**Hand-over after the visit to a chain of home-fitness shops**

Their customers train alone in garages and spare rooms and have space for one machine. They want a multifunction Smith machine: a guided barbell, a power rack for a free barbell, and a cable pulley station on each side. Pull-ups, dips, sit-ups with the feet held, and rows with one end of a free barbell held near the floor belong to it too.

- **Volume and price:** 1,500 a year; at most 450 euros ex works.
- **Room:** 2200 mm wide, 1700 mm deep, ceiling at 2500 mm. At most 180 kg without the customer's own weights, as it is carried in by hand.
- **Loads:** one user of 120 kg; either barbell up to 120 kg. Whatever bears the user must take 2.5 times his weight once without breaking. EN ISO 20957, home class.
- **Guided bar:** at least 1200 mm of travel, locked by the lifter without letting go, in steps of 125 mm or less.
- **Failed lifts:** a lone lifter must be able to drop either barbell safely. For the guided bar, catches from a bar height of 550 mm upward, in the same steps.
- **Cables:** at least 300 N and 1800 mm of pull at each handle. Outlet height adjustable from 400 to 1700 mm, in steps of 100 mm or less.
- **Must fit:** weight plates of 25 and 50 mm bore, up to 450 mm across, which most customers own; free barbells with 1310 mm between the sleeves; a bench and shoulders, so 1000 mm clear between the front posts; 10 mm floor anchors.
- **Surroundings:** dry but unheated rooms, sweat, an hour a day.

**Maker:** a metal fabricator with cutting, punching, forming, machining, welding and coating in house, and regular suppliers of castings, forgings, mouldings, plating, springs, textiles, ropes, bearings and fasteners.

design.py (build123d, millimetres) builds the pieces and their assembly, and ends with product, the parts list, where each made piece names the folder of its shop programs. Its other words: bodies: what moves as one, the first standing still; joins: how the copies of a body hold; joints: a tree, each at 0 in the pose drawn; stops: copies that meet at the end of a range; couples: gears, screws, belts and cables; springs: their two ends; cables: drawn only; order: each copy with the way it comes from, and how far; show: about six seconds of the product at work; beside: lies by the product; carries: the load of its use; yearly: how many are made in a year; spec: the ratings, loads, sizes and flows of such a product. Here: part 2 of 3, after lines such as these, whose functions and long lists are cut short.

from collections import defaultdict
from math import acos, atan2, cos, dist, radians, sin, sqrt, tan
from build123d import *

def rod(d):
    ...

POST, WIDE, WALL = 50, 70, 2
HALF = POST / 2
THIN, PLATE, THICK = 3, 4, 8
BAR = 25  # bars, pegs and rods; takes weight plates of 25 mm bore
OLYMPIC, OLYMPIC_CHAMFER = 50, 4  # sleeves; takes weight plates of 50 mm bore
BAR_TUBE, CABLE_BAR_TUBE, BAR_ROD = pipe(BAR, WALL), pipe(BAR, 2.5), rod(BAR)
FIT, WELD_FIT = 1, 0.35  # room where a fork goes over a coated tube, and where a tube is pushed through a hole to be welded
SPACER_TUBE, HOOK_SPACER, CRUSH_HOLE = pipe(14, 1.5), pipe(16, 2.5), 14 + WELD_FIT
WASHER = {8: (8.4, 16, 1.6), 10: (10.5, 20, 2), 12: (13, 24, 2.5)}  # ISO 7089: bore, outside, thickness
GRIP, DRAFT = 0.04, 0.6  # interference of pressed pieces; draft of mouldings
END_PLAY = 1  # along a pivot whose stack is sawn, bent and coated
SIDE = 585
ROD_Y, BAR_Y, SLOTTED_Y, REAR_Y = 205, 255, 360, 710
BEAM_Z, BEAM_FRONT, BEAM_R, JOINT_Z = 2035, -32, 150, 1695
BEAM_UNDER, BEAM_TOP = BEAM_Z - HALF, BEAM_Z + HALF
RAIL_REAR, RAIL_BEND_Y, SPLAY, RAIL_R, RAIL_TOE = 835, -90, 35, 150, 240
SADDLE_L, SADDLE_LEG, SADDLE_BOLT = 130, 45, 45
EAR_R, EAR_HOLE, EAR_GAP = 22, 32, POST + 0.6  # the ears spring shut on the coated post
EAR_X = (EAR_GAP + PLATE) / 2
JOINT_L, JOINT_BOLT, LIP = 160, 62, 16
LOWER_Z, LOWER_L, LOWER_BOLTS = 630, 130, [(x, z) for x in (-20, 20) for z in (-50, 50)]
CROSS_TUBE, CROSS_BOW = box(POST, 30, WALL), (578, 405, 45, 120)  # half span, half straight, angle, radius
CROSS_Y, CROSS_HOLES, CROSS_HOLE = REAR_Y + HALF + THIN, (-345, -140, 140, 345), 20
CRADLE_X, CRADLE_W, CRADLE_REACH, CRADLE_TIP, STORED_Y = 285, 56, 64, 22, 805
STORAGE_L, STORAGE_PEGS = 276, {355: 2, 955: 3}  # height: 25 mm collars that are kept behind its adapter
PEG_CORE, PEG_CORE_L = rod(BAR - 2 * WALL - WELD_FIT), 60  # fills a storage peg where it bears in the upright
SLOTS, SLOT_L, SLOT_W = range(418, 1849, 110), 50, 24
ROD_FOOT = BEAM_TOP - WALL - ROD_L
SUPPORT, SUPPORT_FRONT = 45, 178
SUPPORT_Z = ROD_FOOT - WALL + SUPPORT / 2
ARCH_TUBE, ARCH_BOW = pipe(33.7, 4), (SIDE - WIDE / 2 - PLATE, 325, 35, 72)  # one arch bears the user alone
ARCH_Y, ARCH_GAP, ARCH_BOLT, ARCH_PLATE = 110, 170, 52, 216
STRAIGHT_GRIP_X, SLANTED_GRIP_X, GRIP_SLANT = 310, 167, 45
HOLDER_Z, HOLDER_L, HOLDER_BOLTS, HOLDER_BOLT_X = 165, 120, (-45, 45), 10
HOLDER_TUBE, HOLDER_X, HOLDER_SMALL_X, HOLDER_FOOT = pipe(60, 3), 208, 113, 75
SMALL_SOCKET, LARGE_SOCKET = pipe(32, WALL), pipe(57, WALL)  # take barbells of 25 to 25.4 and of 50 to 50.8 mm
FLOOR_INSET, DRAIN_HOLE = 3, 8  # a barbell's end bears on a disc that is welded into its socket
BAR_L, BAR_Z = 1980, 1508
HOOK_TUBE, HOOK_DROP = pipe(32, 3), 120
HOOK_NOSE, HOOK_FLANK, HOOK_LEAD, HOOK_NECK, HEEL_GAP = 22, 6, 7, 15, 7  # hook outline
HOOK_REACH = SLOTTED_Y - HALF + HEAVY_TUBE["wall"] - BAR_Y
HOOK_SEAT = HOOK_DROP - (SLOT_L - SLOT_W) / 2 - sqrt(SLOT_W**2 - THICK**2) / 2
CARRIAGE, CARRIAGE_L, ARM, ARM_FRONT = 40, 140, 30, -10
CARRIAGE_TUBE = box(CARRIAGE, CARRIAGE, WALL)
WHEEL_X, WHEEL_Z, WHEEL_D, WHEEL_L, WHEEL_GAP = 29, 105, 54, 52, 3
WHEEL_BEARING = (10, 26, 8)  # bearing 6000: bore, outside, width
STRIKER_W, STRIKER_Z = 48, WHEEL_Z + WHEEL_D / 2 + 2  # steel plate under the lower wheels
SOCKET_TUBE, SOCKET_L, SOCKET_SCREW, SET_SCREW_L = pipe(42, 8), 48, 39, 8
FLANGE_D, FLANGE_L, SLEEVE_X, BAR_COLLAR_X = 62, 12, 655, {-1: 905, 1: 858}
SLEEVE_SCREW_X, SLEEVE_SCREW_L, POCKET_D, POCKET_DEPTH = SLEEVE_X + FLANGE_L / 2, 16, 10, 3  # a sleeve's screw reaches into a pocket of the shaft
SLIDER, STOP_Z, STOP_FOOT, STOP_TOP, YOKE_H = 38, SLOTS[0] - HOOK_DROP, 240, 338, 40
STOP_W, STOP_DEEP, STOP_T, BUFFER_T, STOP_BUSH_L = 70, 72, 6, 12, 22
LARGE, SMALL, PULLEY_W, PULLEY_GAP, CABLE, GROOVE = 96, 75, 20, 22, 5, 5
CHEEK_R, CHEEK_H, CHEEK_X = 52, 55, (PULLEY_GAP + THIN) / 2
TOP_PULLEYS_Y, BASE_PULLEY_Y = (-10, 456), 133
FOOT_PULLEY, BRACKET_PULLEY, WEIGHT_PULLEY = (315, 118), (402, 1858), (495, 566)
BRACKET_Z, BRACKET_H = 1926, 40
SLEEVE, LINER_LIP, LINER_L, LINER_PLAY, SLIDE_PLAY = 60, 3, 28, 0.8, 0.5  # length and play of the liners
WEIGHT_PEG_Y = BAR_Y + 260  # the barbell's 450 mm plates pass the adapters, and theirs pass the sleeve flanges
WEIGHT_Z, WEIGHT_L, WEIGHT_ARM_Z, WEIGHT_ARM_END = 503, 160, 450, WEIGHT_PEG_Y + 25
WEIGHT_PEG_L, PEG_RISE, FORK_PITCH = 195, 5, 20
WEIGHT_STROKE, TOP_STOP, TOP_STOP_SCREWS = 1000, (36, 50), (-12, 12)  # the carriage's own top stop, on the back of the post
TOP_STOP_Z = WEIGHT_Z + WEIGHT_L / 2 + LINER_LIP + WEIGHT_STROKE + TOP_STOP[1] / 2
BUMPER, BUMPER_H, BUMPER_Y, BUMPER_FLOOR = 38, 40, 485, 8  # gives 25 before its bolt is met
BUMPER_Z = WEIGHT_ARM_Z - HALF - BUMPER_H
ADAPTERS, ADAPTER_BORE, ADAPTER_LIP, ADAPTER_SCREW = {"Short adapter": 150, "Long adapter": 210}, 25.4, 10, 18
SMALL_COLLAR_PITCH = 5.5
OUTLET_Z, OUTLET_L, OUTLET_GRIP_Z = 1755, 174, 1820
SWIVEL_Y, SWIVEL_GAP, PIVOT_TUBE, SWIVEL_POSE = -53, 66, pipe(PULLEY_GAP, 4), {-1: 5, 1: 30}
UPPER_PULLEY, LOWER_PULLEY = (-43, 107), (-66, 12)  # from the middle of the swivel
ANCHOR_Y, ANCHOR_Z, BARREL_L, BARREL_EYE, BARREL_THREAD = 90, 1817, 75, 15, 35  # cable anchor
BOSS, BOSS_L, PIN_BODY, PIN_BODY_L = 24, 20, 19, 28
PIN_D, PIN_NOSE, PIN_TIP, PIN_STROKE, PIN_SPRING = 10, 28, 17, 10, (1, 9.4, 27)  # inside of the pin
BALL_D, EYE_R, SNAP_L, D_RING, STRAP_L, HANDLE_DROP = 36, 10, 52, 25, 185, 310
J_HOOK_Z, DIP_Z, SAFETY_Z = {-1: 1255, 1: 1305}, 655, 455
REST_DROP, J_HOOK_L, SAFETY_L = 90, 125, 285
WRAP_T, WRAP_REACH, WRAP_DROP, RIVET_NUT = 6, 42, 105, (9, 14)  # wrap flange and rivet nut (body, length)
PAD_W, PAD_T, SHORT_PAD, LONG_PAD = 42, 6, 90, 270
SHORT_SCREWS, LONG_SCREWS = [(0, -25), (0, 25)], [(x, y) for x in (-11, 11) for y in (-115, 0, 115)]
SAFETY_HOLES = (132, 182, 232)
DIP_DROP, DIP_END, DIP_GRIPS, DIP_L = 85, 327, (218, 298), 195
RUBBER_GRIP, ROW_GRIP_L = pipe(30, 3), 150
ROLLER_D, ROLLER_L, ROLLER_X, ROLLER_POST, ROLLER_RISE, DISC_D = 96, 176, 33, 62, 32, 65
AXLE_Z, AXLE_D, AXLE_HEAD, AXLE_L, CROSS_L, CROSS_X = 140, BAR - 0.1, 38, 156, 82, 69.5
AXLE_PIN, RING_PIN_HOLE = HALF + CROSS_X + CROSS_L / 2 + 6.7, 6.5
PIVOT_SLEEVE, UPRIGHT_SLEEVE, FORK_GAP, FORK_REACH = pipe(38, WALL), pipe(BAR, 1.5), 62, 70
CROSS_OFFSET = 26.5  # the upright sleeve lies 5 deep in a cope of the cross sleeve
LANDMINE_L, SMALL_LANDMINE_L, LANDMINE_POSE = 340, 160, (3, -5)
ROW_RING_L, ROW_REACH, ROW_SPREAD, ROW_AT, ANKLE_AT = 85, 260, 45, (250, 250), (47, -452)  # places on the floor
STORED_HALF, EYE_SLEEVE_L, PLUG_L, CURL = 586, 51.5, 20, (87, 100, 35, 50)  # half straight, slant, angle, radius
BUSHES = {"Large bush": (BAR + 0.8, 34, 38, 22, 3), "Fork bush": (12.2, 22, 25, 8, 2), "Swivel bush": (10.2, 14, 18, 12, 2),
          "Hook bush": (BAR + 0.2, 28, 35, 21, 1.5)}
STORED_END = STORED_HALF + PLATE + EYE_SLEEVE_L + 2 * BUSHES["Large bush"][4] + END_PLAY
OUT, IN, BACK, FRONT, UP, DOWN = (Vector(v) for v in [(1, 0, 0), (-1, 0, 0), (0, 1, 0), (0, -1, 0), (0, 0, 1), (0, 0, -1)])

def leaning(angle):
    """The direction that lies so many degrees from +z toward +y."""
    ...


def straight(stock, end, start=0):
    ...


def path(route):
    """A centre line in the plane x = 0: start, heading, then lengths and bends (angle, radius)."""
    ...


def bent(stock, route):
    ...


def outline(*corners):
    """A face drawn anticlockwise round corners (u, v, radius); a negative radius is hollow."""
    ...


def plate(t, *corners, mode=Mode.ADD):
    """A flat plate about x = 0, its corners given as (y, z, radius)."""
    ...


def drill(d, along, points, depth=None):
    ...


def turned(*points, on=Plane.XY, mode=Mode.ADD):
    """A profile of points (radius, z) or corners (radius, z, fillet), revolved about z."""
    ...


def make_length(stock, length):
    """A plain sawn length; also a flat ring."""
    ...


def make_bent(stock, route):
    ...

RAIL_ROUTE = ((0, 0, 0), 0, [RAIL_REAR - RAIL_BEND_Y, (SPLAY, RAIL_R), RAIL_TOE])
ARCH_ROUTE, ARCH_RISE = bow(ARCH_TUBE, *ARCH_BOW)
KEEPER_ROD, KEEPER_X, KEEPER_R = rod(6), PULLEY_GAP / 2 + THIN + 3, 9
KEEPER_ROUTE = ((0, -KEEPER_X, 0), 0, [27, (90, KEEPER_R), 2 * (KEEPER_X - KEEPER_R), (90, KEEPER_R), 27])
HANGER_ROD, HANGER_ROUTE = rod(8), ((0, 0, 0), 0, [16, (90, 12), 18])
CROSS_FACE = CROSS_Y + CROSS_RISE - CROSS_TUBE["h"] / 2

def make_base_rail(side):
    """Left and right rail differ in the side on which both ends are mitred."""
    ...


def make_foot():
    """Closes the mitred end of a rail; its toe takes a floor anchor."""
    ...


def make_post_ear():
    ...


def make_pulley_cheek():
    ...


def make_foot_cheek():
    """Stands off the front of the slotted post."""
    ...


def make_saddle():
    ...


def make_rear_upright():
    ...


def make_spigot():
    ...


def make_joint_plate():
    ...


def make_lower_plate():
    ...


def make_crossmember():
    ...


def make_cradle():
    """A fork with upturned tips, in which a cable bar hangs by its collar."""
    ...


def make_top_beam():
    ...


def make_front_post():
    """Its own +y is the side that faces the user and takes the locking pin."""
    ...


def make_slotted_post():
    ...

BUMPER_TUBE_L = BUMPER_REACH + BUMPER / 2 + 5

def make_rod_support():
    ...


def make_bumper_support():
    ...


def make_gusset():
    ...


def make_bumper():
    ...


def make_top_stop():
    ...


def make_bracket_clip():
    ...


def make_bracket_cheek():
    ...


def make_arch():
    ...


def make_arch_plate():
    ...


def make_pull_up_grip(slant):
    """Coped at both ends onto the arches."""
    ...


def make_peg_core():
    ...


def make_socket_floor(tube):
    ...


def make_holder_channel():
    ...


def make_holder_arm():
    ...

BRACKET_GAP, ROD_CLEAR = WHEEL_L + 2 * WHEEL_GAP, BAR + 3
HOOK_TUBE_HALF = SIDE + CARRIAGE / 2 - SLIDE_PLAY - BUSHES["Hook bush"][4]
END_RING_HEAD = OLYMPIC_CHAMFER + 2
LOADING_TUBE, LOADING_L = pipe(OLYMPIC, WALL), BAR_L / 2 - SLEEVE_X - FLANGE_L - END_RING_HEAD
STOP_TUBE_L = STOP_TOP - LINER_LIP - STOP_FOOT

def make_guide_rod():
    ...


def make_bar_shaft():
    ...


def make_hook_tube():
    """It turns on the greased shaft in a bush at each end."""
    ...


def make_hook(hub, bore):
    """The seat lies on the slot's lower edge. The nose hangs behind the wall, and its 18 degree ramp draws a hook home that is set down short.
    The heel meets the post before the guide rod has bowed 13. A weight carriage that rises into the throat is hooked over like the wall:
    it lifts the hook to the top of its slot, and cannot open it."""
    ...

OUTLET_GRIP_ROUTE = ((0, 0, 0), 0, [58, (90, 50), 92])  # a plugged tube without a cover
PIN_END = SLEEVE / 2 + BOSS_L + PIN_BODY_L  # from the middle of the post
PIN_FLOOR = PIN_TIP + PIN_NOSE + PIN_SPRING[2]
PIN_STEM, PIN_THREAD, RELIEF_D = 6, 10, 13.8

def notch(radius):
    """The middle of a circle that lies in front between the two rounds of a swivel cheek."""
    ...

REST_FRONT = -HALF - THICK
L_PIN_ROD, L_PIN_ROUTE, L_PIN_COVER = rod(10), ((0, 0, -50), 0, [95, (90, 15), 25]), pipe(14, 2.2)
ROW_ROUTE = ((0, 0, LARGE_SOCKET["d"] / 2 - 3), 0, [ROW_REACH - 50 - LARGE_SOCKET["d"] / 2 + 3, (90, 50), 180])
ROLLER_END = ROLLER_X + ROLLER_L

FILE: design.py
def make_collar(bore, wire, leg, twist):
    """Two turns of spring wire with crossed legs, about z; the legs hang toward +y, and their loops are turned by twist."""
    r = (bore + wire - GRIP) / 2
    with BuildPart() as p:
        for s in (-1, 1):
            with Locations((0, 0, s * 0.47 * wire)):
                Torus(r, wire / 2)
        for s in (-1, 1):
            loop = make_bent(rod(0.95 * wire), ((0, 0, 0), 0, [leg, (180, 1.25 * wire), 0.45 * leg]))
            add(Plane((0, r + 0.3, 0), OUT.rotate(Axis.Z, -55 * s), BACK.rotate(Axis.Z, -55 * s)).location * Rot(0, 0, 90 - twist * s) * loop)
    return p.part


def make_adapter(length):
    """Slides over a 25 mm peg and is locked on it by a set screw. Its cored inside is drawn solid"""
    bore, r = ADAPTER_BORE / 2, OLYMPIC / 2
    with BuildPart() as p:
        turned((bore, 0), (FLANGE_D / 2, 0), (FLANGE_D / 2, ADAPTER_LIP), (r, ADAPTER_LIP), (r, length - OLYMPIC_CHAMFER), (r - OLYMPIC_CHAMFER, length), (bore, length))
        drill(8, BACK, [(0, r, ADAPTER_SCREW)], r)
    return p.part


def make_knob():
    with BuildPart() as p:
        turned((3, 0), (9, 0), (9, 7), (17, 11, 4), (17, 14, 4), (0, 18), (0, PIN_THREAD + 2), (3, PIN_THREAD + 2))
    return p.part


EYE_REACH = 37


def make_cable_ball():
    """The ball stop and the eye that is swaged on behind it, pointing to -y."""
    with BuildPart() as p:
        Sphere(BALL_D / 2)
        with Locations((0, -BALL_D / 2, 0)):
            Cylinder(2.8, 2 * (EYE_REACH - EYE_R - BALL_D / 2), rotation=(90, 0, 0))
        with Locations((0, -EYE_REACH, 0)):
            Torus(EYE_R, 3)
    return p.part


def make_snap_hook():  # 8 x 80, drawn without its gate
    with BuildPart() as p:
        bent(rod(8), ((0, -EYE_R, -SNAP_L), 0, [SNAP_L, (180, EYE_R)]))
        bent(rod(8), ((0, EYE_R, 0), 180, [SNAP_L, (180, EYE_R)]))
    return p.part


def make_cable_stud():
    """The threaded end of a cable, with its hexagon."""
    with BuildPart() as p:
        straight(rod(10), 25, -20)
        straight({"type": "hex", "af": 14}, -20, -28)
    return p.part


def make_strap_handle():
    """Webbing with four D rings and a grip; the top ring's bar lies on the x axis."""
    web, half = 38, 64
    with BuildPart() as p:
        plate(web, (-1.5, 0, 0), (-1.5, -STRAP_L, 0), (-half, -HANDLE_DROP, 3), (half, -HANDLE_DROP, 3), (1.5, -STRAP_L, 0), (1.5, 0, 0))
        plate(web, (0, -STRAP_L - 6, 0), (1 - half, -HANDLE_DROP - 4, 0), (half - 1, -HANDLE_DROP - 4, 0), mode=Mode.SUBTRACT)
        with Locations((0, 0, -HANDLE_DROP)):
            Cylinder(16, 2 * half - 4, rotation=(90, 0, 0))
        for k in range(4):
            with Locations(Pos(0, 0, -60 * k) * Rot(25 if k else 0, 0, 0)):
                Cylinder(5, web + 6, rotation=(0, 90, 0))
                add(make_d_ring())
    return p.part


def make_d_ring():
    with BuildPart() as p:
        with Locations((0, 0, D_RING - 8)):
            Torus(D_RING, 2.5, rotation=(90, 0, 0))
        split(bisect_by=Plane.XY)
    return p.part


def make_ankle_strap():
    """A padded cuff on edge, with a band round it and a D ring."""
    with BuildPart() as p:
        with BuildSketch():
            SlotOverall(150, 85)
            offset(amount=-5, mode=Mode.SUBTRACT)
        extrude(amount=100)
        extrude(Plane.XZ * outline((-80, 0, 0), (37, 42, 42), (37, 58, 42), (-80, 100, 0)), 50, both=True, mode=Mode.INTERSECT)
        with BuildSketch(Plane.XY.offset(30)):
            with Locations((11, 0)):
                SlotOverall(176, 89)
            offset(amount=-3, mode=Mode.SUBTRACT)
        extrude(amount=40)
        with Locations(Pos(-75, 0, 50) * Rot(0, -90, 0)):
            add(make_d_ring())
    return p.part


def make_ring_pin():
    """A detent pin with a short chain and a pull ring; its head bears on z = 0."""
    with BuildPart() as p:
        turned((0, -35), (3, -35), (3, 0), (3.6, 0), (3.6, 8), (5, 10), (5, 40), (2, 44), (2, 118), (0, 118))
        with Locations([(0, 0, z) for z in range(54, 110, 17)]):
            Sphere(4.5)
        with Locations((0, 0, 131)):
            Torus(14, 2.2, rotation=(0, 90, 0))
    return p.part


# ======== Where each copy goes, how it is joined, and in what order
PLACES, BODIES = defaultdict(list), defaultdict(list, frame=[])
JOINS, JOINTS, STOPS, ORDER, SPRINGS, CABLES, COUPLES, BESIDE, NAMED = [], [], [], [], [], [], [], [], {}
HAND = {-1: "left", 1: "right"}

class Unit:
    """A sub-assembly. Places are given for the right side, with x counted outward from the posts, and mirrored for the left."""

    def __init__(self, name=None, side=1, body="frame", origin=None):
        self.name, self.side, self.body = name and f"{name} {HAND[side]}", side, body
        self.origin = Pos(side * SIDE, 0, 0) if origin is None else origin
        self.steps = [] if name else ORDER

    def way(self, v):
        return self.point(v) - self.point((0, 0, 0))

    def point(self, p):
        p = Vector(p)
        return (self.origin * Pos(self.side * p.X, p.Y, p.Z)).position

    def place(self, piece, at, z=UP, y=None, body=None, **joins):
        """Sets a copy at a point, with its own z and y along the given directions."""
        z, y = self.way(z), self.way(y or (UP if abs(z.Y) > 0.9 else BACK))
        PLACES[piece].append(Plane(self.point(at), y.cross(z), z).location)
        copy = f"{piece}-{len(PLACES[piece])}"
        BODIES[body or self.body].append(copy)
        for kind, others in joins.items():
            JOINS.extend([copy, other, kind] for other in ([others] if isinstance(others, str) else others))
        return copy

    def step(self, copies, way, travel=40, **how):
        moves = {"path": [self.way(w) for w in way]} if isinstance(way, list) else {"from": self.way(way).normalized(), "travel": travel}
        self.steps.append({"put": copies, **moves, **how})

    def put(self, piece, at, z=UP, y=None, way=None, travel=40, **more):
        """Sets a copy, which comes in from "way": along its own z, if that is left out."""
        copy = self.place(piece, at, z, y, **more)
        self.step([copy], way or z, travel)
        return copy

    def fit(self, unit, way, travel=100, **how):
        ORDER.append({"group": unit.name, "steps": unit.steps})
        self.step(["@" + unit.name], way, travel, **how)

    def screw(self, length, at, out, d=10):
        """A bolt and its washer on the face at "at", which looks along "out"."""
        self.put(f"Washer M{d}", at, out, travel=15)
        return self.put(f"Bolt M{d}x{length}", Vector(at) + out * WASHER[d][2], out, travel=length + 5)

    def bolt(self, length, middle, out, grip, d=10, nut_way=None):
        """A through bolt with two washers and a self-locking nut. Forks are drawn open; tightening closes them on the tube"""
        bolt, far = self.screw(length, Vector(middle) + out * grip / 2, out, d), Vector(middle) - out * grip / 2
        self.put(f"Washer M{d}", far, -out, way=nut_way, travel=30)
        self.put(f"Lock nut M{d}", far - out * WASHER[d][2], -out, way=nut_way, travel=30)
        return bolt

    def joint(self, name, kind, at, axis, on=None, **more):
        """Names a joint and the body that it moves; turning axes are mirrored so that both sides move alike."""
        name = f"{name} {HAND[self.side]}"
        axis = self.way(axis) * (self.side if kind == "hinge" else 1)
        JOINTS.append({"name": name, "type": kind, "on": on or self.body, "moves": name, "at": self.point(at), "axis": axis, **more})
        return name

    def pulley(self, name, piece, y, z, way):
        body = self.joint(name + " pulley", "hinge", (0, y, z), OUT)
        hub = self.place(piece + " bearing", (-PULLEY_GAP / 2, y, z), OUT)
        self.step([hub, self.place(piece, (0, y, z), OUT, body=body)], way, 110)
        self.bolt(45, (0, y, z), OUT, PULLEY_GAP + 2 * THIN)

    def pair(self, piece, x, y, z, up=UP, way=None, **joins):
        """Two like plates, one each side of x = 0."""
        return [self.put(piece, (s * x, y, z), up, way=way, **joins) for s in (1, -1)]

    def bushes(self, piece, tube, middle, axis, length):
        """Pushed into the tube, which is sized after welding where they run close; whatever the fit, their flanges are trapped."""
        return [self.put(piece, Vector(middle) + axis * (s * length / 2), axis * -s, way=axis * s, press=tube) for s in (1, -1)]

    def liners(self, sleeve, middle, length, barbs_toward):
        return [self.put("Liner", Vector(middle) + way * (length / 2), -way, barbs_toward, way=way, snap=sleeve) for way in (UP, DOWN)]

    def adapter(self, piece, end, axis, collar_back, hang):
        """A 50 mm adapter flush with the end of its peg, its set screw and its collar."""
        root, up = end - axis * ADAPTERS[piece], axis.cross(UP).cross(axis).normalized()
        adapter = self.put(piece, root, axis, up, travel=ADAPTERS[piece] + 10)
        self.put("Set screw", root + axis * ADAPTER_SCREW + up * (BAR / 2 + SET_SCREW_L), up, travel=20)
        self.put("Spring collar", end - axis * collar_back, axis, hang, travel=collar_back + 20, clamp=adapter)


def stop(joint, at, *between):
    STOPS.append({"joint": joint, "at": at, "between": list(between)})


def build_base(s):
    u = Unit("base", s)
    rail = u.put(f"Base rail {HAND[s]}", (0, RAIL_REAR, HALF), FRONT, OUT)
    toe = path(RAIL_ROUTE) @ 1
    for at, way in (((0, RAIL_REAR, 0), BACK), ((toe.Y, RAIL_REAR - toe.Z, 0), FRONT.rotate(Axis.Z, SPLAY))):
        u.put("Foot", at, UP, way, way=way + UP, weld=rail)
    NAMED["low ear", s] = u.pair("Post ear", EAR_X, 0, POST, weld=rail)[0]
    u.pair("Pulley cheek", CHEEK_X, BASE_PULLEY_Y, POST + CHEEK_H, weld=rail)
    u.pulley("base", "Large pulley", BASE_PULLEY_Y, POST + CHEEK_H, UP)
    Unit(None, s).fit(u, UP)


def stand_on_base(unit, y):
    m = Unit(None, unit.side)
    m.fit(unit, UP)
    for d in (-SADDLE_BOLT, SADDLE_BOLT):
        m.bolt(95, (0, y + d, HALF), OUT, WIDE + FIT + 2 * PLATE)

def build_rear_upright(s):
    u = Unit("rear upright", s)
    saddle = u.put("Saddle", (0, REAR_Y, POST), DOWN)
    tube = u.put("Rear upright", (0, REAR_Y, 0), weld=saddle)
    u.put("Spigot", (0, REAR_Y - HALF + WALL + THIN, JOINT_Z), BACK, way=UP, travel=JOINT_L, weld=tube)
    for x, z in LOWER_BOLTS:
        u.put("Short crush tube", (x, REAR_Y - HALF, LOWER_Z + z), BACK, travel=POST + 5, weld=tube)
    stand_on_base(u, REAR_Y)


def build_crossmember(name, z, end_plate):
    u = Unit(name, origin=Pos())
    tube = u.put("Crossmember", (0, CROSS_Y, z), OUT)
    half_span, _, a, _ = CROSS_BOW
    cradles = []
    for s in (-1, 1):
        u.put(end_plate, (s * SIDE, CROSS_Y - THIN, z), FRONT, weld=tube)
        cradles.append(u.put("Cradle", (s * CRADLE_X, CROSS_FACE - CRADLE_REACH, z + HALF), UP, FRONT, way=FRONT, weld=tube))
        inward = Vector(-s * sin(radians(a)), -cos(radians(a)))
        along = Vector(-s * cos(radians(a)), sin(radians(a)))
        u.put("Hanger", Vector(s * half_span, CROSS_Y, z) + along * 110 + inward * CROSS_TUBE["h"] / 2, inward, UP, weld=tube)
    Unit().fit(u, BACK)
    return cradles


def build_weight_carriage(post, s):
    """It shares its post with the hooks: the whole stroke is free with the bar racked at head height and the safety stops at the bottom."""
    lift = post.joint("weight", "slide", (0, SLOTTED_Y, WEIGHT_Z), UP, range=[0, WEIGHT_STROKE])
    u = Unit("weight carriage", s, lift)
    sleeve = u.put("Weight sleeve", (0, SLOTTED_Y, WEIGHT_Z - WEIGHT_L / 2))
    arm = u.put("Weight arm", (0, SLOTTED_Y + SLEEVE / 2, WEIGHT_ARM_Z), BACK, weld=sleeve)
    u.pair("Fork plate", CHEEK_X, *WEIGHT_PULLEY, weld=arm)
    pegs = []
    for k in (1, -1):
        root, axis = Vector(k * HALF, WEIGHT_PEG_Y, WEIGHT_ARM_Z), (OUT * k).rotate(Axis.Y, -k * PEG_RISE)
        peg, end = u.put("Weight peg", root, axis, UP, weld=arm), root + axis * (WEIGHT_PEG_L - HALF)
        u.put("Peg ring", end - axis * (ADAPTERS["Short adapter"] + PLATE), axis, travel=WEIGHT_PEG_L, weld=peg)
        pegs.append((peg, end, axis))
    liner = u.liners(sleeve, (0, SLOTTED_Y, WEIGHT_Z), WEIGHT_L, IN * s)[0]
    u.put("Plug 50x3", (0, WEIGHT_ARM_END, WEIGHT_ARM_Z), BACK, press=arm)
    u.pulley("weight", "Small pulley", *WEIGHT_PULLEY, UP)
    for peg, end, axis in pegs:
        u.put("Plug 25", end, axis, press=peg)
        u.adapter("Short adapter", end, axis, 27, leaning(170))
    post.fit(u, UP, BEAM_UNDER)
    stop(lift, 0, arm, f"Bumper-{len(PLACES['Bumper'])}")
    at = Vector(0, SLOTTED_Y + HALF, TOP_STOP_Z)
    stop(lift, WEIGHT_STROKE, liner, post.put("Top stop", at, BACK))
    for z in TOP_STOP_SCREWS:
        post.put("Pad screw", at + BACK * THICK + UP * z, BACK, travel=20)


def build_slotted_post(s):
    u, back = Unit("slotted post", s), SLOTTED_Y + HALF
    saddle = u.put("Saddle", (0, SLOTTED_Y, POST), DOWN)
    post = NAMED["slotted post", s] = u.put("Slotted post", (0, SLOTTED_Y, 0), weld=saddle)
    u.put("Short crush tube", (-HALF, SLOTTED_Y, BEAM_UNDER - EAR_HOLE), OUT, travel=POST + 5, weld=post)
    u.pair("Foot cheek", CHEEK_X, *FOOT_PULLEY, way=FRONT, weld=post)
    support = NAMED["support", s] = u.put("Rod support", (0, 0, SUPPORT_Z), BACK, DOWN, way=FRONT, weld=post)
    shelf = u.put("Bumper support", (0, back, BUMPER_Z - BUMPER / 2), BACK, weld=post)
    u.put("Gusset", (0, back, BUMPER_Z - BUMPER), way=BACK + DOWN, weld=[post, shelf])
    u.put("Plug 45", (0, SUPPORT_FRONT, SUPPORT_Z), FRONT, press=support)
    u.put("Plug 38", (0, back + BUMPER_TUBE_L, BUMPER_Z - BUMPER / 2), BACK, press=shelf)
    u.put("Bumper", (0, BUMPER_Y, BUMPER_Z))
    u.bolt(60, (0, BUMPER_Y, BUMPER_Z + (BUMPER_FLOOR - BUMPER) / 2), UP, BUMPER + BUMPER_FLOOR, d=8)
    u.pulley("foot", "Large pulley", *FOOT_PULLEY, FRONT)
    build_weight_carriage(u, s)
    b = Unit("pulley bracket", s)
    clip = b.put("Bracket clip", (0, back, BRACKET_Z), FRONT)
    b.pair("Bracket cheek", CHEEK_X, *BRACKET_PULLEY, way=BACK, weld=clip)
    b.pulley("bracket", "Small pulley", *BRACKET_PULLEY, BACK)
    u.fit(b, BACK)
    u.bolt(75, (0, SLOTTED_Y, BRACKET_Z), OUT, POST + FIT + 2 * THIN)
    stand_on_base(u, SLOTTED_Y)


UNHOOK, HOOK_CLEAR, HOOK_SWING, STOP_HOOK_SWING = 20, 25, 37.3, 47.4
BAR_DOWN = STOP_TOP + BUFFER_T + THICK + STRIKER_Z - BAR_Z
BAR_UP = BEAM_UNDER - BAR_Z - HOOK_NECK - Vector(0, HOOK_REACH, HOOK_SEAT).rotate(Axis.X, HOOK_CLEAR).Z  # the open hooks meet the beams before the wheels do
STOP_UP = 12 * SLOTS.step
STOP_DOWN = SUPPORT_Z + SUPPORT / 2 - STOP_FOOT + LINER_LIP
HANG_IN_SLOT = [UP * (HOOK_NOSE + 1), FRONT * 60]


def build_bar_carriage(s):
    u = Unit("bar carriage", s, "barbell", Pos(s * SIDE, ROD_Y, BAR_Z))
    face, reach = CARRIAGE / 2, BAR_Y - ROD_Y
    tube = u.put("Carriage tube", (0, 0, -CARRIAGE_L / 2))
    arm = u.put("Carriage arm", (face + ARM / 2, 0, 0), BACK, OUT, way=OUT, weld=tube)
    u.put("Carriage gusset", (face, ARM_FRONT - PLATE / 2, 0), UP, OUT, way=FRONT, weld=[tube, arm])
    u.put("Bar socket", (face, reach, 0), OUT, UP, way=BACK, weld=arm)
    NAMED["wheel bracket", s] = u.put("Wheel bracket", UP * (CARRIAGE_L / 2 + PLATE), UP, OUT, weld=tube)
    lower = u.put("Lower wheel bracket", DOWN * (CARRIAGE_L / 2 + PLATE), DOWN, OUT, weld=tube)
    NAMED["striker", s] = u.put("Striker plate", DOWN * (STRIKER_Z + THICK / 2), BACK, OUT, way=DOWN, weld=lower)
    for k, (up, x) in enumerate([(up, x) for up in (UP, DOWN) for x in (-WHEEL_X, WHEEL_X)], 1):
        at, end, aside = up * WHEEL_Z + OUT * x, WHEEL_L / 2, (OUT * x).normalized()
        w = Unit(f"wheel {k}", s, "barbell", u.origin)
        body = w.joint(f"wheel {k}", "hinge", at, BACK)
        wheel = w.put("Guide wheel", at, BACK, body=body)
        w.put("Wheel spacer", at + FRONT * (end - WHEEL_BEARING[2]), BACK, travel=WHEEL_L)
        for way in (FRONT, BACK):
            seat = at + way * (end - WHEEL_BEARING[2])
            w.step([w.place("Bearing outer ring", seat, way, body=body, press=wheel), w.place("Bearing inner ring", seat, way)], way, 20)
        u.fit(w, aside)
        for way in (FRONT, BACK):
            u.put("Wheel shim", at + way * end, way, way=aside)
        u.bolt(85, at, FRONT, BRACKET_GAP + 2 * PLATE)
    return u


def build_barbell():
    """The hooks hold it only at a slot; between the slots the lifter carries it"""
    JOINTS.append({"name": "barbell", "type": "slide", "on": "frame", "moves": "barbell", "at": (0, ROD_Y, BAR_Z), "axis": UP,
                   "range": [BAR_DOWN, BAR_UP], "after": {"hooks": HOOK_CLEAR}, "holds_by": ["Bar hook-1", NAMED["slotted post", -1]]})
    JOINTS.append({"name": "hooks", "type": "hinge", "on": "barbell", "moves": "hooks", "at": (0, BAR_Y, BAR_Z), "axis": OUT,
                   "range": [0, HOOK_SWING], "after": {"barbell": UNHOOK}, "holds_by": "hand"})
    u = Unit("hook tube", body="hooks", origin=Pos(0, BAR_Y, BAR_Z))
    tube = u.put("Hook tube", (0, 0, 0), OUT)
    for s in (-1, 1):
        u.put("Bar hook", (s * SIDE, 0, 0), way=OUT * s, weld=tube)
    u.bushes("Hook bush", tube, (0, 0, 0), OUT, 2 * HOOK_TUBE_HALF)
    Unit().fit(u, HANG_IN_SLOT)
    for s in (-1, 1):
        build_guide(s)
    Unit(body="barbell", origin=Pos()).put("Bar shaft", (0, BAR_Y, BAR_Z), OUT, UP, travel=BAR_L)
    for s in (-1, 1):
        m = Unit(None, s, "barbell", Pos(0, BAR_Y, BAR_Z))
        u = Unit("loading sleeve", s, "barbell", m.origin)
        flange = u.put("Sleeve flange", (SLEEVE_X, 0, 0), OUT, UP)
        tube = u.put("Loading tube", (SLEEVE_X + FLANGE_L, 0, 0), OUT, weld=flange)
        u.put("Sleeve end ring", (BAR_L / 2 - END_RING_HEAD, 0, 0), IN, way=OUT, weld=tube)
        m.fit(u, OUT, LOADING_L + 30)
        m.put("Set screw", (SIDE + CARRIAGE / 2 + SOCKET_SCREW, 0, BAR / 2 + SET_SCREW_L))
        m.put("Sleeve screw", (SLEEVE_SCREW_X, 0, BAR / 2 - POCKET_DEPTH + SLEEVE_SCREW_L))
        m.put("Spring collar", (BAR_COLLAR_X[s], 0, 0), OUT, leaning(170), travel=160, clamp=tube)
    stop("barbell", BAR_DOWN, NAMED["striker", 1], "Stop buffer-2")
    stop("barbell", BAR_UP, "Bar hook-2", "Top beam-2")
    stop("hooks", HOOK_SWING, "Bar hook-2", NAMED["wheel bracket", 1])


def build_guide(s):
    """The safety stop and the carriage go on the guide rod first; it is then stood in its support."""
    m, pivot = Unit(None, s), Vector(0, BAR_Y, STOP_Z)
    hook_copy = f"Stop hook-{len(PLACES['Stop hook']) + 1}"
    slide = m.joint("safety stop", "slide", (0, ROD_Y, STOP_Z), UP, range=[STOP_DOWN, STOP_UP], holds_by=[hook_copy, NAMED["slotted post", s]],
                    after={"hooks": HOOK_CLEAR, "barbell": STOP_UP + BAR_DOWN, f"stop hook {HAND[s]}": HOOK_CLEAR})
    swing = m.joint("stop hook", "hinge", pivot, OUT, on=slide, range=[0, STOP_HOOK_SWING], after={slide: UNHOOK}, holds_by="hand")
    m.put("Stop hook", pivot, way=HANG_IN_SLOT, body=swing)
    u = Unit("safety stop", s, slide)
    tube = u.put("Stop tube", (0, ROD_Y, STOP_FOOT))
    for way in (OUT, IN):
        u.put("Stop ear", Vector(0, ROD_Y - SLIDER / 2, STOP_Z) + way * SLIDER / 2, -way, FRONT, way=way, weld=tube)
    top = u.put("Stop plate", (0, ROD_Y, STOP_TOP - STOP_T / 2), BACK, OUT, way=UP, weld=tube)
    bush = u.put("Stop bush", (0, ROD_Y, STOP_FOOT), UP, OUT, way=DOWN, snap=tube)
    u.put("Stop bush", (0, ROD_Y, STOP_FOOT + STOP_TUBE_L), DOWN, OUT, way=UP, snap=tube)
    buffer = u.put("Stop buffer", (0, ROD_Y, STOP_TOP + BUFFER_T / 2), BACK, OUT, way=UP, glue=top)
    carriage, g = build_bar_carriage(s), Unit("guide", s)
    guide = g.put("Guide rod", (0, ROD_Y, ROD_FOOT))
    g.fit(u, DOWN, 200)
    g.fit(carriage, UP, 750)
    m.fit(g, [UP * SUPPORT, FRONT * 150])
    m.screw(25, (0, ROD_Y, ROD_FOOT - WALL), DOWN)
    b = Unit(None, s, slide)
    for way in (OUT, IN):
        b.put("Hook spacer", pivot + way * (SLIDER / 2), -way, way=DOWN, travel=35)
    b.bolt(65, pivot, OUT, SLIDER + 2 * THIN)  # the nut is set so that the hook swings freely
    stop(slide, STOP_DOWN, bush, NAMED["support", s])
    stop(slide, STOP_UP, buffer, NAMED["striker", s])
    stop(swing, STOP_HOOK_SWING, hook_copy, guide)


OUTLET_UP = BEAM_UNDER - EAR_HOLE - EAR_R - (OUTLET_Z + OUTLET_L / 2 + LINER_LIP)
OUTLET_DOWN = {s: z - (OUTLET_Z - OUTLET_L / 2 - LINER_LIP) for s, z in ((-1, POST + EAR_HOLE + EAR_R), (1, AXLE_Z + AXLE_HEAD / 2))}
TAKE_OFF = 700  # before an outlet goes right down, the attachments come off and the handle and the pin's chain are laid aside


def build_front_post(s):
    m, p, n = Unit(None, s), Unit("front post", s), len(PLACES["Front post"]) + 1
    post = p.put("Front post", (0, 0, 0), UP, IN)
    for z in (POST + EAR_HOLE, BEAM_UNDER - EAR_HOLE):
        p.put("Short crush tube", (-HALF, 0, z), OUT, travel=POST + 5, weld=post)
    slide = m.joint("outlet", "slide", (0, 0, OUTLET_Z), UP, range=[OUTLET_DOWN[s], OUTLET_UP], holds_by=[f"Plunger-{n}", post],
                    after={f"pin {HAND[s]}": PIN_STROKE, f"handle {HAND[s]}": 80} | ({"axle right": 90} if s > 0 else {}))
    u, middle = Unit("outlet carriage", s, slide), Vector(0, 0, OUTLET_Z)
    sleeve = u.put("Outlet sleeve", middle, UP, IN)
    u.put("Swivel bracket", middle + FRONT * (SLEEVE / 2 + PLATE), FRONT, OUT, weld=sleeve)
    u.pair("Anchor ear", CHEEK_X, ANCHOR_Y, ANCHOR_Z, way=BACK, weld=sleeve)
    u.put("Pin boss", middle + IN * SLEEVE / 2, IN, weld=sleeve)
    root = Vector(-SLEEVE / 2, 0, OUTLET_GRIP_Z)
    grip, end = u.put("Outlet grip", root, IN, DOWN, weld=sleeve), path(OUTLET_GRIP_ROUTE) @ 1
    u.put("Plug 25", root + IN * end.Z + DOWN * end.Y, DOWN, press=grip)
    NAMED["liner", s], lower_liner = u.liners(sleeve, middle, OUTLET_L, BACK * s)
    u.put("Anchor barrel", (0, ANCHOR_Y, ANCHOR_Z), way=BACK)
    u.bolt(45, (0, ANCHOR_Y, ANCHOR_Z), OUT, PULLEY_GAP + 2 * THIN)
    mouth = Vector(0, ANCHOR_Y, ANCHOR_Z + BARREL_EYE - BARREL_L)
    c = Unit("cable stud", s, slide)
    c.put("Cable stud", mouth)
    c.put("Thin nut M10", mouth, DOWN, way=UP)
    u.fit(c, DOWN, 40)
    p.fit(u, UP, 400)
    pin = m.joint("pin", "slide", middle, IN, on=slide, range=[0, PIN_STROKE])
    k = Unit("locking pin", s, slide)
    body = k.put("Pin body", middle, IN)
    spring = k.put("Pin spring", middle + IN * (PIN_TIP + PIN_NOSE), IN, way=OUT, travel=50)
    plunger = k.put("Plunger", middle, IN, way=OUT, travel=70, body=pin)
    p.fit(k, [IN * (PIN_END - PIN_BODY_L - PIN_TIP + 1), FRONT * 80])
    knob = p.put("Knob", middle + IN * PIN_END, IN, way=[IN * (PIN_THREAD + 2), FRONT * 80], body=pin)
    m.fit(p, UP)
    m.bolt(75, (0, 0, POST + EAR_HOLE), OUT, EAR_GAP + 2 * PLATE)
    SPRINGS.append({"copy": spring, "from": [pin, m.point(middle + IN * (PIN_TIP + PIN_NOSE))], "to": [slide, m.point(middle + IN * PIN_FLOOR)]})
    stop(pin, 0, knob, body)
    stop(pin, PIN_STROKE, plunger, body)
    stop(slide, OUTLET_DOWN[s], lower_liner, NAMED["low ear", s] if s < 0 else "Axle-1")

def build_top_beam(s):
    u, m = Unit("top beam", s), Unit(None, s)
    beam = u.put("Top beam", (0, 0, BEAM_Z))
    for d in (-ARCH_BOLT, ARCH_BOLT):
        u.put("Long crush tube", (-WIDE / 2, ARCH_Y + d, BEAM_Z), OUT, travel=WIDE + 5, weld=beam)
    ears = [u.pair("Post ear", EAR_X, y, BEAM_UNDER, DOWN, weld=beam)[1] for y in (0, SLOTTED_Y)]
    for y in TOP_PULLEYS_Y:
        cheeks = u.pair("Pulley cheek", CHEEK_X, y, BEAM_TOP + CHEEK_H, weld=beam)
        u.put("Cable keeper", (0, y, BEAM_TOP + CHEEK_H + 25), UP, OUT, weld=cheeks)
    u.put("Plug 70x50", (0, BEAM_FRONT, BEAM_Z), FRONT, press=beam)
    for name, y in zip(("top front", "top rear"), TOP_PULLEYS_Y):
        u.pulley(name, "Large pulley", y, BEAM_TOP + CHEEK_H, FRONT)
    m.fit(u, UP, 120)
    for y in (0, SLOTTED_Y):
        m.bolt(75, (0, y, BEAM_UNDER - EAR_HOLE), OUT, EAR_GAP + 2 * PLATE)
    m.screw(25, (0, ROD_Y, BEAM_TOP), UP)
    stop(f"outlet {HAND[s]}", OUTLET_UP, NAMED["liner", s], ears[0])


def build_pull_up_frame():
    u = Unit("pull-up frame", origin=Pos(0, ARCH_Y, BEAM_Z))
    first = u.put("Arch", (0, ARCH_GAP / 2, 0), OUT, UP)
    grips = []
    for s in (-1, 1):
        grips.append(u.put("Straight grip", (s * STRAIGHT_GRIP_X, 0, ARCH_RISE), BACK, OUT, way=FRONT, weld=first))
        grips.append(u.put("Slanted grip", (s * SLANTED_GRIP_X, 0, ARCH_RISE), BACK.rotate(Axis.Z, s * GRIP_SLANT), IN * s, way=FRONT, weld=first))
    second = u.put("Arch", (0, -ARCH_GAP / 2, 0), OUT, UP, way=FRONT, weld=grips)
    for s in (-1, 1):
        u.put("Arch plate", (s * (ARCH_BOW[0] + PLATE / 2), 0, 0), way=OUT * s, weld=[first, second])
    Unit().fit(u, UP, 200)
    for s in (-1, 1):
        for d in (-ARCH_BOLT, ARCH_BOLT):
            Unit(None, s).bolt(90, (-PLATE / 2, ARCH_Y + d, BEAM_Z), OUT, WIDE + PLATE)


def build_swivel(s):
    slide, origin = f"outlet {HAND[s]}", Pos(s * SIDE, SWIVEL_Y, OUTLET_Z) * Rot(0, 0, SWIVEL_POSE[s])
    m, length = Unit(None, s, slide, origin), SWIVEL_GAP - 2 * BUSHES["Swivel bush"][4] - END_PLAY
    swivel = m.joint("swivel", "hinge", (0, 0, 0), UP * s, range=[a - SWIVEL_POSE[s] for a in sorted((-90 * s, 106 * s))])
    u = Unit("swivel", s, swivel, origin)
    tube = u.put("Pivot tube", (0, 0, -length / 2))
    cheeks = [u.put("Swivel cheek", (k * CHEEK_X, 0, 0), way=OUT * k, weld=tube) for k in (1, -1)]
    u.bushes("Swivel bush", tube, (0, 0, 0), UP, length)
    m.fit(u, FRONT)
    m.bolt(100, (0, 0, 0), DOWN, SWIVEL_GAP + 2 * PLATE, nut_way=[UP * 26, FRONT * 160])  # the nut is set so that it swings freely
    housing = Unit(None, s, swivel, origin)
    housing.pulley("upper swivel", "Large pulley", *UPPER_PULLEY, FRONT + UP)
    housing.pulley("lower swivel", "Large pulley", *LOWER_PULLEY, FRONT + DOWN)
    ball = notch(sqrt(BALL_D**2 - PULLEY_GAP**2) / 2)
    # The handle is pulled in any direction and dangles every way
    pull = m.joint("pull", "slide", ball, FRONT, on=swivel, range=[0, 2 * WEIGHT_STROKE], slack=True, holds_by="hand")
    snap_at = ball + FRONT * (EYE_REACH + EYE_R) + DOWN * 2.8
    h = Unit(None, s, m.joint("handle", "hinge", snap_at + UP * 2.8, IN, on=pull, slack=True), origin)
    end = h.place("Cable ball", ball, body=pull)
    h.step([end, h.place("Snap hook", snap_at), h.place("Strap handle", snap_at + DOWN * (SNAP_L + 3.3 + 2 * D_RING - 8))], FRONT, 100)
    stop(pull, 0, end, cheeks[0])
    COUPLES.append({"follows": f"weight {HAND[s]}", "drive": pull, "ratio": 0.5, "cable": True})
    route_cable(s, m, pull, swivel, slide, ball)

def route_cable(s, head, pull, swivel, slide, ball):
    """The cable, from the ball round seven pulleys to its anchor; the angles at which it meets a pulley count from +z toward +y."""
    side, points = Unit(None, s), [[pull, head.point(ball), head.way(BACK)]]
    top, large, small = BEAM_TOP + CHEEK_H, LARGE / 2 - GROOVE, SMALL / 2 - GROOVE
    for unit, body, centre, r, angles in [
        (head, swivel, UPPER_PULLEY, large, (180, 90)), (side, "frame", (TOP_PULLEYS_Y[0], top), large, (-90, 0)),
        (side, "frame", (TOP_PULLEYS_Y[1], top), large, (0, 90)), (side, f"weight {HAND[s]}", WEIGHT_PULLEY, small, (90, 180, 270)),
        (side, "frame", BRACKET_PULLEY, small, (90, 0, -90)), (side, "frame", FOOT_PULLEY, large, (90, 180)),
        (side, "frame", (BASE_PULLEY_Y, POST + CHEEK_H), large, (180, 270))]:
        points += [[body, unit.point(Vector(0, *centre) + leaning(a) * r), unit.way(leaning(a + angles[1] - angles[0]))] for a in angles]
    points.append([slide, side.point((0, ANCHOR_Y, ANCHOR_Z + BARREL_EYE - BARREL_L - 28)), UP])
    CABLES.append({"d": CABLE, "finish": "black plastic", "through": points})


def attachment(name, s, z):
    """A unit that hangs by its peg in any hole. It comes away only once it is swung inward to the level; "loose" stands for that"""
    body = Unit(None, s).joint(name, "turn-slide", (0, 0, z), FRONT, loose=True,
                               range={"turn": sorted((0, -90 * s)), "slide": [0, TAKE_OFF]}, after={f"{name} {HAND[s]}.turn": -90 * s})
    return Unit(name, s, body, Pos(s * SIDE, 0, z))


def hang_on_post(u):
    Unit(None, u.side).fit(u, FRONT, 110, turn={"at": u.point((0, 0, 0)), "axis": BACK * u.side, "angle": 90})


def screw_pad(u, pad, screws, at, up, along, tube=None):
    """The back plate is tapped; the thin wall of a tube takes rivet nuts."""
    holes = [Vector(at) + OUT * x + along * y for x, y in screws]
    for hole in holes if tube else []:
        u.put("Rivet nut", hole - up * RIVET_NUT[1], up, travel=20, crimp=tube)
    u.put(pad, at, up, along)
    for hole in holes:
        u.put("Long pad screw" if tube else "Pad screw", hole + up * (PAD_T - 0.5), up, travel=25)


def build_rest(name, s, z, tube, length, pad, screws):
    u = attachment(name, s, z)
    back = u.put("Back plate", (0, REST_FRONT + THICK / 2, 0), UP, OUT)
    u.put("Peg", (0, REST_FRONT, 0), BACK, weld=back)
    arm = u.put(tube, (0, REST_FRONT, -REST_DROP), FRONT, weld=back)
    u.put("End stop", (0, REST_FRONT - length - PLATE / 2, -REST_DROP), UP, OUT, way=FRONT, weld=arm)
    wrap = u.put("Wrap plate", (-HALF - WRAP_T / 2, 0, -WRAP_DROP), way=IN, weld=[arm, back])
    u.put("Wrap flange", (-HALF, HALF + FIT + WRAP_T / 2, -WRAP_DROP), UP, OUT, way=OUT, weld=wrap)
    screw_pad(u, pad, screws, (0, REST_FRONT - length / 2, HALF - REST_DROP), UP, FRONT, arm)
    screw_pad(u, "Short pad", SHORT_SCREWS, (0, REST_FRONT, 0), FRONT, UP)
    hang_on_post(u)
    return u


def build_dip_handle(s):
    u = attachment("dip handle", s, DIP_Z)
    face = u.put("Dip plate", (0, REST_FRONT + THICK / 2, 0), UP, IN)
    u.put("Peg", (0, REST_FRONT, 0), BACK, weld=face)
    arm = u.put("Dip arm", (0, 0, -DIP_DROP), IN, way=BACK, weld=face)
    u.put("Dip wrap plate", (-HALF, HALF + FIT, -DIP_DROP), OUT, BACK, way=BACK, weld=[arm, face])
    tubes = [u.put("Dip tube", (-x, HALF, -DIP_DROP), FRONT, travel=80, weld=arm) for x in DIP_GRIPS]
    u.put("Plug 50", (-DIP_END, 0, -DIP_DROP), IN, press=arm)
    for x, tube in zip(DIP_GRIPS, tubes):
        u.put("Dip grip", (-x, -HALF - 5, -DIP_DROP), FRONT, travel=DIP_L, press=tube)
        u.put("Plug 25", (-x, -HALF - DIP_L, -DIP_DROP), FRONT, press=tube)
        u.put("Plug 25", (-x, HALF, -DIP_DROP), BACK, press=tube)
    hang_on_post(u)


def build_leg_rollers(arm_unit):
    origin = Pos(SIDE, REST_FRONT - SAFETY_HOLES[1], SAFETY_Z - REST_DROP)
    u, m, seat = Unit("leg rollers", 1, arm_unit.body, origin), Unit(None, 1, arm_unit.body, origin), HALF + PAD_T
    saddle = u.put("Roller saddle", UP * seat, DOWN)
    post, middle = u.put("Roller post", UP * (seat + PLATE), weld=saddle), UP * (seat + PLATE + ROLLER_RISE)
    axle = u.put("Roller axle", middle + IN * ROLLER_END, OUT, travel=300, weld=post)
    for way in (OUT, IN):
        u.put("Roller plug", middle + way * (ROLLER_END - PLUG_L), way, weld=axle)
    u.put("Plug 50", UP * (seat + PLATE + ROLLER_POST), press=post)
    for way in (OUT, IN):
        u.put("Roller", middle + way * ROLLER_X, way, travel=ROLLER_L + 10, press=axle)
        u.put("Roller disc", middle + way * ROLLER_END, way)
        u.put("Disc screw", middle + way * (ROLLER_END + THICK), way)
    m.fit(u, UP, 70)
    p, end = Unit("L-pin", 1, m.joint("L-pin", "slide", (0, 0, 0), IN, range=[0, 85], comes_out=True), origin), path(L_PIN_ROUTE) @ 1
    pin = p.put("L-pin", (0, 0, 0), IN, DOWN)
    p.put("L-pin cover", IN * end.Z + DOWN * end.Y, UP, way=DOWN, press=pin)
    m.fit(p, IN)


def build_landmine():
    m = Unit(origin=Pos(SIDE, 0, AXLE_Z))
    axle = m.joint("axle", "hinge", (0, 0, 0), IN, range=[-85, 149.5], holds_by="hand")
    shaft = m.put("Axle", OUT * HALF, IN, UP, way=OUT, travel=AXLE_L + 10, body=axle)
    tilt = m.joint("socket tilt", "hinge", (0, 0, 0), IN, range=[-11.5, 85], holds_by="posed")
    origin = m.origin * Pos(-CROSS_X, 0, 0) * Rot(LANDMINE_POSE[0], 0, 0)
    u, upright = Unit("cross joint", 1, tilt, origin), FRONT * CROSS_OFFSET
    length = FORK_GAP - 2 * BUSHES["Fork bush"][4] - END_PLAY
    level = u.put("Cross sleeve", IN * CROSS_L / 2, OUT)
    tube = u.put("Upright sleeve", upright + DOWN * length / 2, way=FRONT, weld=level)
    u.bushes("Large bush", level, (0, 0, 0), OUT, CROSS_L)
    u.bushes("Fork bush", tube, upright, UP, length)
    swing = u.joint("socket swing", "hinge", upright, UP, range=[-69, 45.5])
    f = Unit("socket", 1, swing, origin * Pos(upright) * Rot(0, 0, LANDMINE_POSE[1]))
    web, root = f.put("Socket web", FRONT * (FORK_REACH + THICK / 2), UP, OUT), FRONT * (FORK_REACH + THICK)
    for way in (UP, DOWN):
        f.put("Socket cheek", way * (FORK_GAP + PLATE) / 2, BACK, OUT, way=way, weld=web)
    large = f.put("Large socket", root, FRONT, weld=web)
    foot = root + FRONT * (LANDMINE_L - SMALL_LANDMINE_L) + UP * (LARGE_SOCKET["d"] + SMALL_SOCKET["d"]) / 2
    small = f.put("Small socket", foot, FRONT, way=UP, weld=large)
    f.put("Small floor", foot + FRONT * FLOOR_INSET, FRONT, way=BACK, weld=small)
    u.fit(f, FRONT)
    u.body = swing  # the bolt is tight in the fork and turns in the bushes
    u.bolt(100, upright, DOWN, FORK_GAP + 2 * PLATE, d=12)
    m.fit(u, IN, 120)
    m.put("Ring pin", (HALF - AXLE_PIN, 0, AXLE_D / 2), UP, OUT, travel=50, body=axle, rests=shaft)  # its spring ball holds it in


def build_holder():
    u = Unit("barbell holder", origin=Pos(SIDE, REAR_Y, 0))
    clip = u.put("Holder channel", (WIDE / 2, 0, HOLDER_Z), IN, UP)
    arm = u.put("Holder arm", (0, 0, HOLDER_Z), OUT, UP, weld=clip)
    small = u.put("Holder small tube", (HOLDER_SMALL_X, 0, HOLDER_FOOT), travel=140, weld=arm)
    large = u.put("Holder large tube", (HOLDER_X, 0, HOLDER_FOOT), way=OUT, weld=arm)
    u.put("Small floor", (HOLDER_SMALL_X, 0, HOLDER_FOOT + FLOOR_INSET), way=DOWN, weld=small)
    u.put("Large floor", (HOLDER_X, 0, HOLDER_FOOT + FLOOR_INSET), way=DOWN, weld=large)
    Unit().fit(u, OUT)
    for z in HOLDER_BOLTS:
        Unit().bolt(75, (HOLDER_BOLT_X, REAR_Y, HOLDER_Z + z), BACK, POST + FIT + 2 * PLATE)


def build_storage(s):
    m = Unit(None, s)
    for z, collars in STORAGE_PEGS.items():
        root = Vector(0, REAR_Y - HALF + WALL, z)
        u = Unit(f"storage peg {z}", s)
        peg = u.put("Storage peg", root, BACK)
        u.put("Peg core", root, BACK, way=FRONT, travel=PEG_CORE_L + 5, weld=peg)
        u.put("Plug 25", root + BACK * STORAGE_L, BACK, press=peg)
        m.fit(u, BACK, 70)
        m.screw(25, root + FRONT * WALL, FRONT)
        for k in range(collars):
            m.put("Small spring collar", (0, REAR_Y + HALF + (k + 0.6) * SMALL_COLLAR_PITCH, z), BACK, DOWN, travel=STORAGE_L, clamp=peg)
        m.adapter("Long adapter", root + BACK * STORAGE_L, BACK, 95, DOWN.rotate(Axis.Y, -20 * s))


def build_cable_bar(piece, s, eye_way, cradle):
    origin = Pos(s * CRADLE_X, STORED_Y, JOINT_Z + HALF - STORED_HALF)
    u, lip = Unit(piece.lower(), s, origin=origin), BUSHES["Large bush"][4]
    bar = u.put(piece, (0, 0, 0 if s < 0 else -STORED_END), UP, OUT)
    for way in (UP, DOWN):
        u.put("Bar collar", way * STORED_HALF, way, travel=80, weld=bar, rests=[cradle] if way == UP else [])
        u.put("Bar plug", way * (STORED_END - PLUG_L), way, weld=bar)
    for name, way in (("upper eye", UP), ("lower eye", DOWN)):
        middle = way * (STORED_HALF + PLATE + lip + EYE_SLEEVE_L / 2)
        e = Unit(name, s, u.joint(name, "hinge", middle, UP), origin)
        sleeve = e.put("Eye sleeve", middle + DOWN * EYE_SLEEVE_L / 2)
        e.put("Eye", middle, eye_way.cross(UP), eye_way, way=eye_way, weld=sleeve)
        e.bushes("Large bush", sleeve, middle, UP, EYE_SLEEVE_L)
        u.fit(e, way, 70)
        u.put("End washer", way * STORED_END, way)
        u.put("Washer M8", way * (STORED_END + THICK), way)
        u.put("Button screw", way * (STORED_END + THICK + WASHER[8][2]), way)
    Unit().fit(u, [UP * 30, FRONT * 110, UP * 1500])


def build_rowing_handle():
    u = Unit("rowing handle", origin=Pos(*ROW_AT, LARGE_SOCKET["d"] / 2))
    ring, end = u.put("Rowing ring", (0, 0, 0), FRONT), path(ROW_ROUTE) @ 1
    ways = [UP.rotate(Axis.Y, a) for a in (-ROW_SPREAD, ROW_SPREAD)]
    arms = [u.put("Rowing arm", (0, 0, 0), way, FRONT, weld=ring) for way in ways]
    for way, arm in zip(ways, arms):
        tip = way * end.Z + FRONT * end.Y
        u.put("Rowing grip", tip + BACK * ROW_GRIP_L, FRONT, travel=ROW_GRIP_L + 10, press=arm)
        u.put("Plug 25", tip, FRONT, press=arm)
    Unit().fit(u, UP)
    BESIDE.extend(copy for step in u.steps for copy in step["put"])


def build():
    for s in HAND:
        build_base(s)
        build_rear_upright(s)
    build_crossmember("lower crossmember", LOWER_Z, "Lower plate")
    for s in HAND:
        for x, z in LOWER_BOLTS:
            Unit(None, s).bolt(70, (x, REAR_Y + THIN / 2, LOWER_Z + z), BACK, POST + THIN)
        build_slotted_post(s)
    build_barbell()
    for s in HAND:
        build_front_post(s)
        build_top_beam(s)
    cradles = build_crossmember("upper crossmember", JOINT_Z, "Joint plate")
    for s in HAND:
        m = Unit(None, s)
        m.put("Joint plate", (0, REAR_Y - HALF, JOINT_Z), BACK, way=FRONT)
        for d in (-JOINT_BOLT, JOINT_BOLT):
            m.bolt(75, (0, REAR_Y, JOINT_Z + d), BACK, POST + 2 * THIN)
    build_pull_up_frame()
    build_holder()
    build_landmine()
    for s in HAND:
        build_swivel(s)
        build_storage(s)
        safety = build_rest("safety arm", s, SAFETY_Z, "Safety arm", SAFETY_L, "Long pad", LONG_SCREWS)
        build_dip_handle(s)
        build_rest("J-hook", s, J_HOOK_Z[s], "J-hook arm", J_HOOK_L, "Short pad", SHORT_SCREWS)
    build_leg_rollers(safety)
    build_cable_bar("Curl bar", -1, OUT, cradles[0])
    build_cable_bar("Straight bar", 1, BACK, cradles[1])
    build_rowing_handle()
    BESIDE.append(Unit(origin=Pos()).put("Ankle strap", (*ANKLE_AT, 0)))


def copies(piece, shape):
    return [place * shape for place in PLACES[piece]]


if __name__ == "__main__":
    build()
    assembly = Compound(children=[
        *copies("Base rail left", make_base_rail(-1)),  # Base rail left
        *copies("Base rail right", make_base_rail(1)),  # Base rail right
        *copies("Foot", make_foot()),  # Foot
        *copies("Post ear", make_post_ear()),  # Post ear
        *copies("Pulley cheek", make_pulley_cheek()),  # Pulley cheek
        *copies("Saddle", make_saddle()),  # Saddle
        *copies("Rear upright", make_rear_upright()),  # Rear upright
        *copies("Spigot", make_spigot()),  # Spigot
        *copies("Short crush tube", make_length(SPACER_TUBE, POST)),  # Short crush tube
        *copies("Long crush tube", make_length(SPACER_TUBE, WIDE)),  # Long crush tube
        *copies("Crossmember", make_crossmember()),  # Crossmember
        *copies("Lower plate", make_lower_plate()),  # Lower plate
        *copies("Joint plate", make_joint_plate()),  # Joint plate
        *copies("Cradle", make_cradle()),  # Cradle
        *copies("Hanger", make_bent(HANGER_ROD, HANGER_ROUTE)),  # Hanger
        *copies("Top beam", make_top_beam()),  # Top beam
        *copies("Cable keeper", make_bent(KEEPER_ROD, KEEPER_ROUTE)),  # Cable keeper
        *copies("Front post", make_front_post()),  # Front post
        *copies("Slotted post", make_slotted_post()),  # Slotted post
        *copies("Foot cheek", make_foot_cheek()),  # Foot cheek
        *copies("Rod support", make_rod_support()),  # Rod support
        *copies("Bumper support", make_bumper_support()),  # Bumper support
        *copies("Gusset", make_gusset()),  # Gusset
        *copies("Bumper", make_bumper()),  # Bumper
        *copies("Top stop", make_top_stop()),  # Top stop
        *copies("Bracket clip", make_bracket_clip()),  # Bracket clip
        *copies("Bracket cheek", make_bracket_cheek()),  # Bracket cheek
        *copies("Arch", make_arch()),  # Arch
        *copies("Arch plate", make_arch_plate()),  # Arch plate
        *copies("Straight grip", make_pull_up_grip(0)),  # Straight grip
        *copies("Slanted grip", make_pull_up_grip(GRIP_SLANT)),  # Slanted grip

        *copies("Storage peg", make_length(BAR_TUBE, STORAGE_L)),  # Storage peg
        *copies("Peg core", make_peg_core()),  # Peg core
        *copies("Holder channel", make_holder_channel()),  # Holder channel
        *copies("Holder arm", make_holder_arm()),  # Holder arm
        *copies("Holder large tube", make_length(HOLDER_TUBE, 180)),  # Holder large tube
        *copies("Holder small tube", make_length(SMALL_SOCKET, 132)),  # Holder small tube
        *copies("Large floor", make_socket_floor(HOLDER_TUBE)),  # Large floor
        *copies("Small floor", make_socket_floor(SMALL_SOCKET)),  # Small floor
        *copies("Guide rod", make_guide_rod()),  # Guide rod
        *copies("Bar shaft", make_bar_shaft()),  # Bar shaft
        *copies("Hook tube", make_hook_tube()),  # Hook tube
        *copies("Bar hook", make_hook(24, HOOK_TUBE["d"] + WELD_FIT)),  # Bar hook
        *copies("Carriage tube", make_length(CARRIAGE_TUBE, CARRIAGE_L)),  # Carriage tube
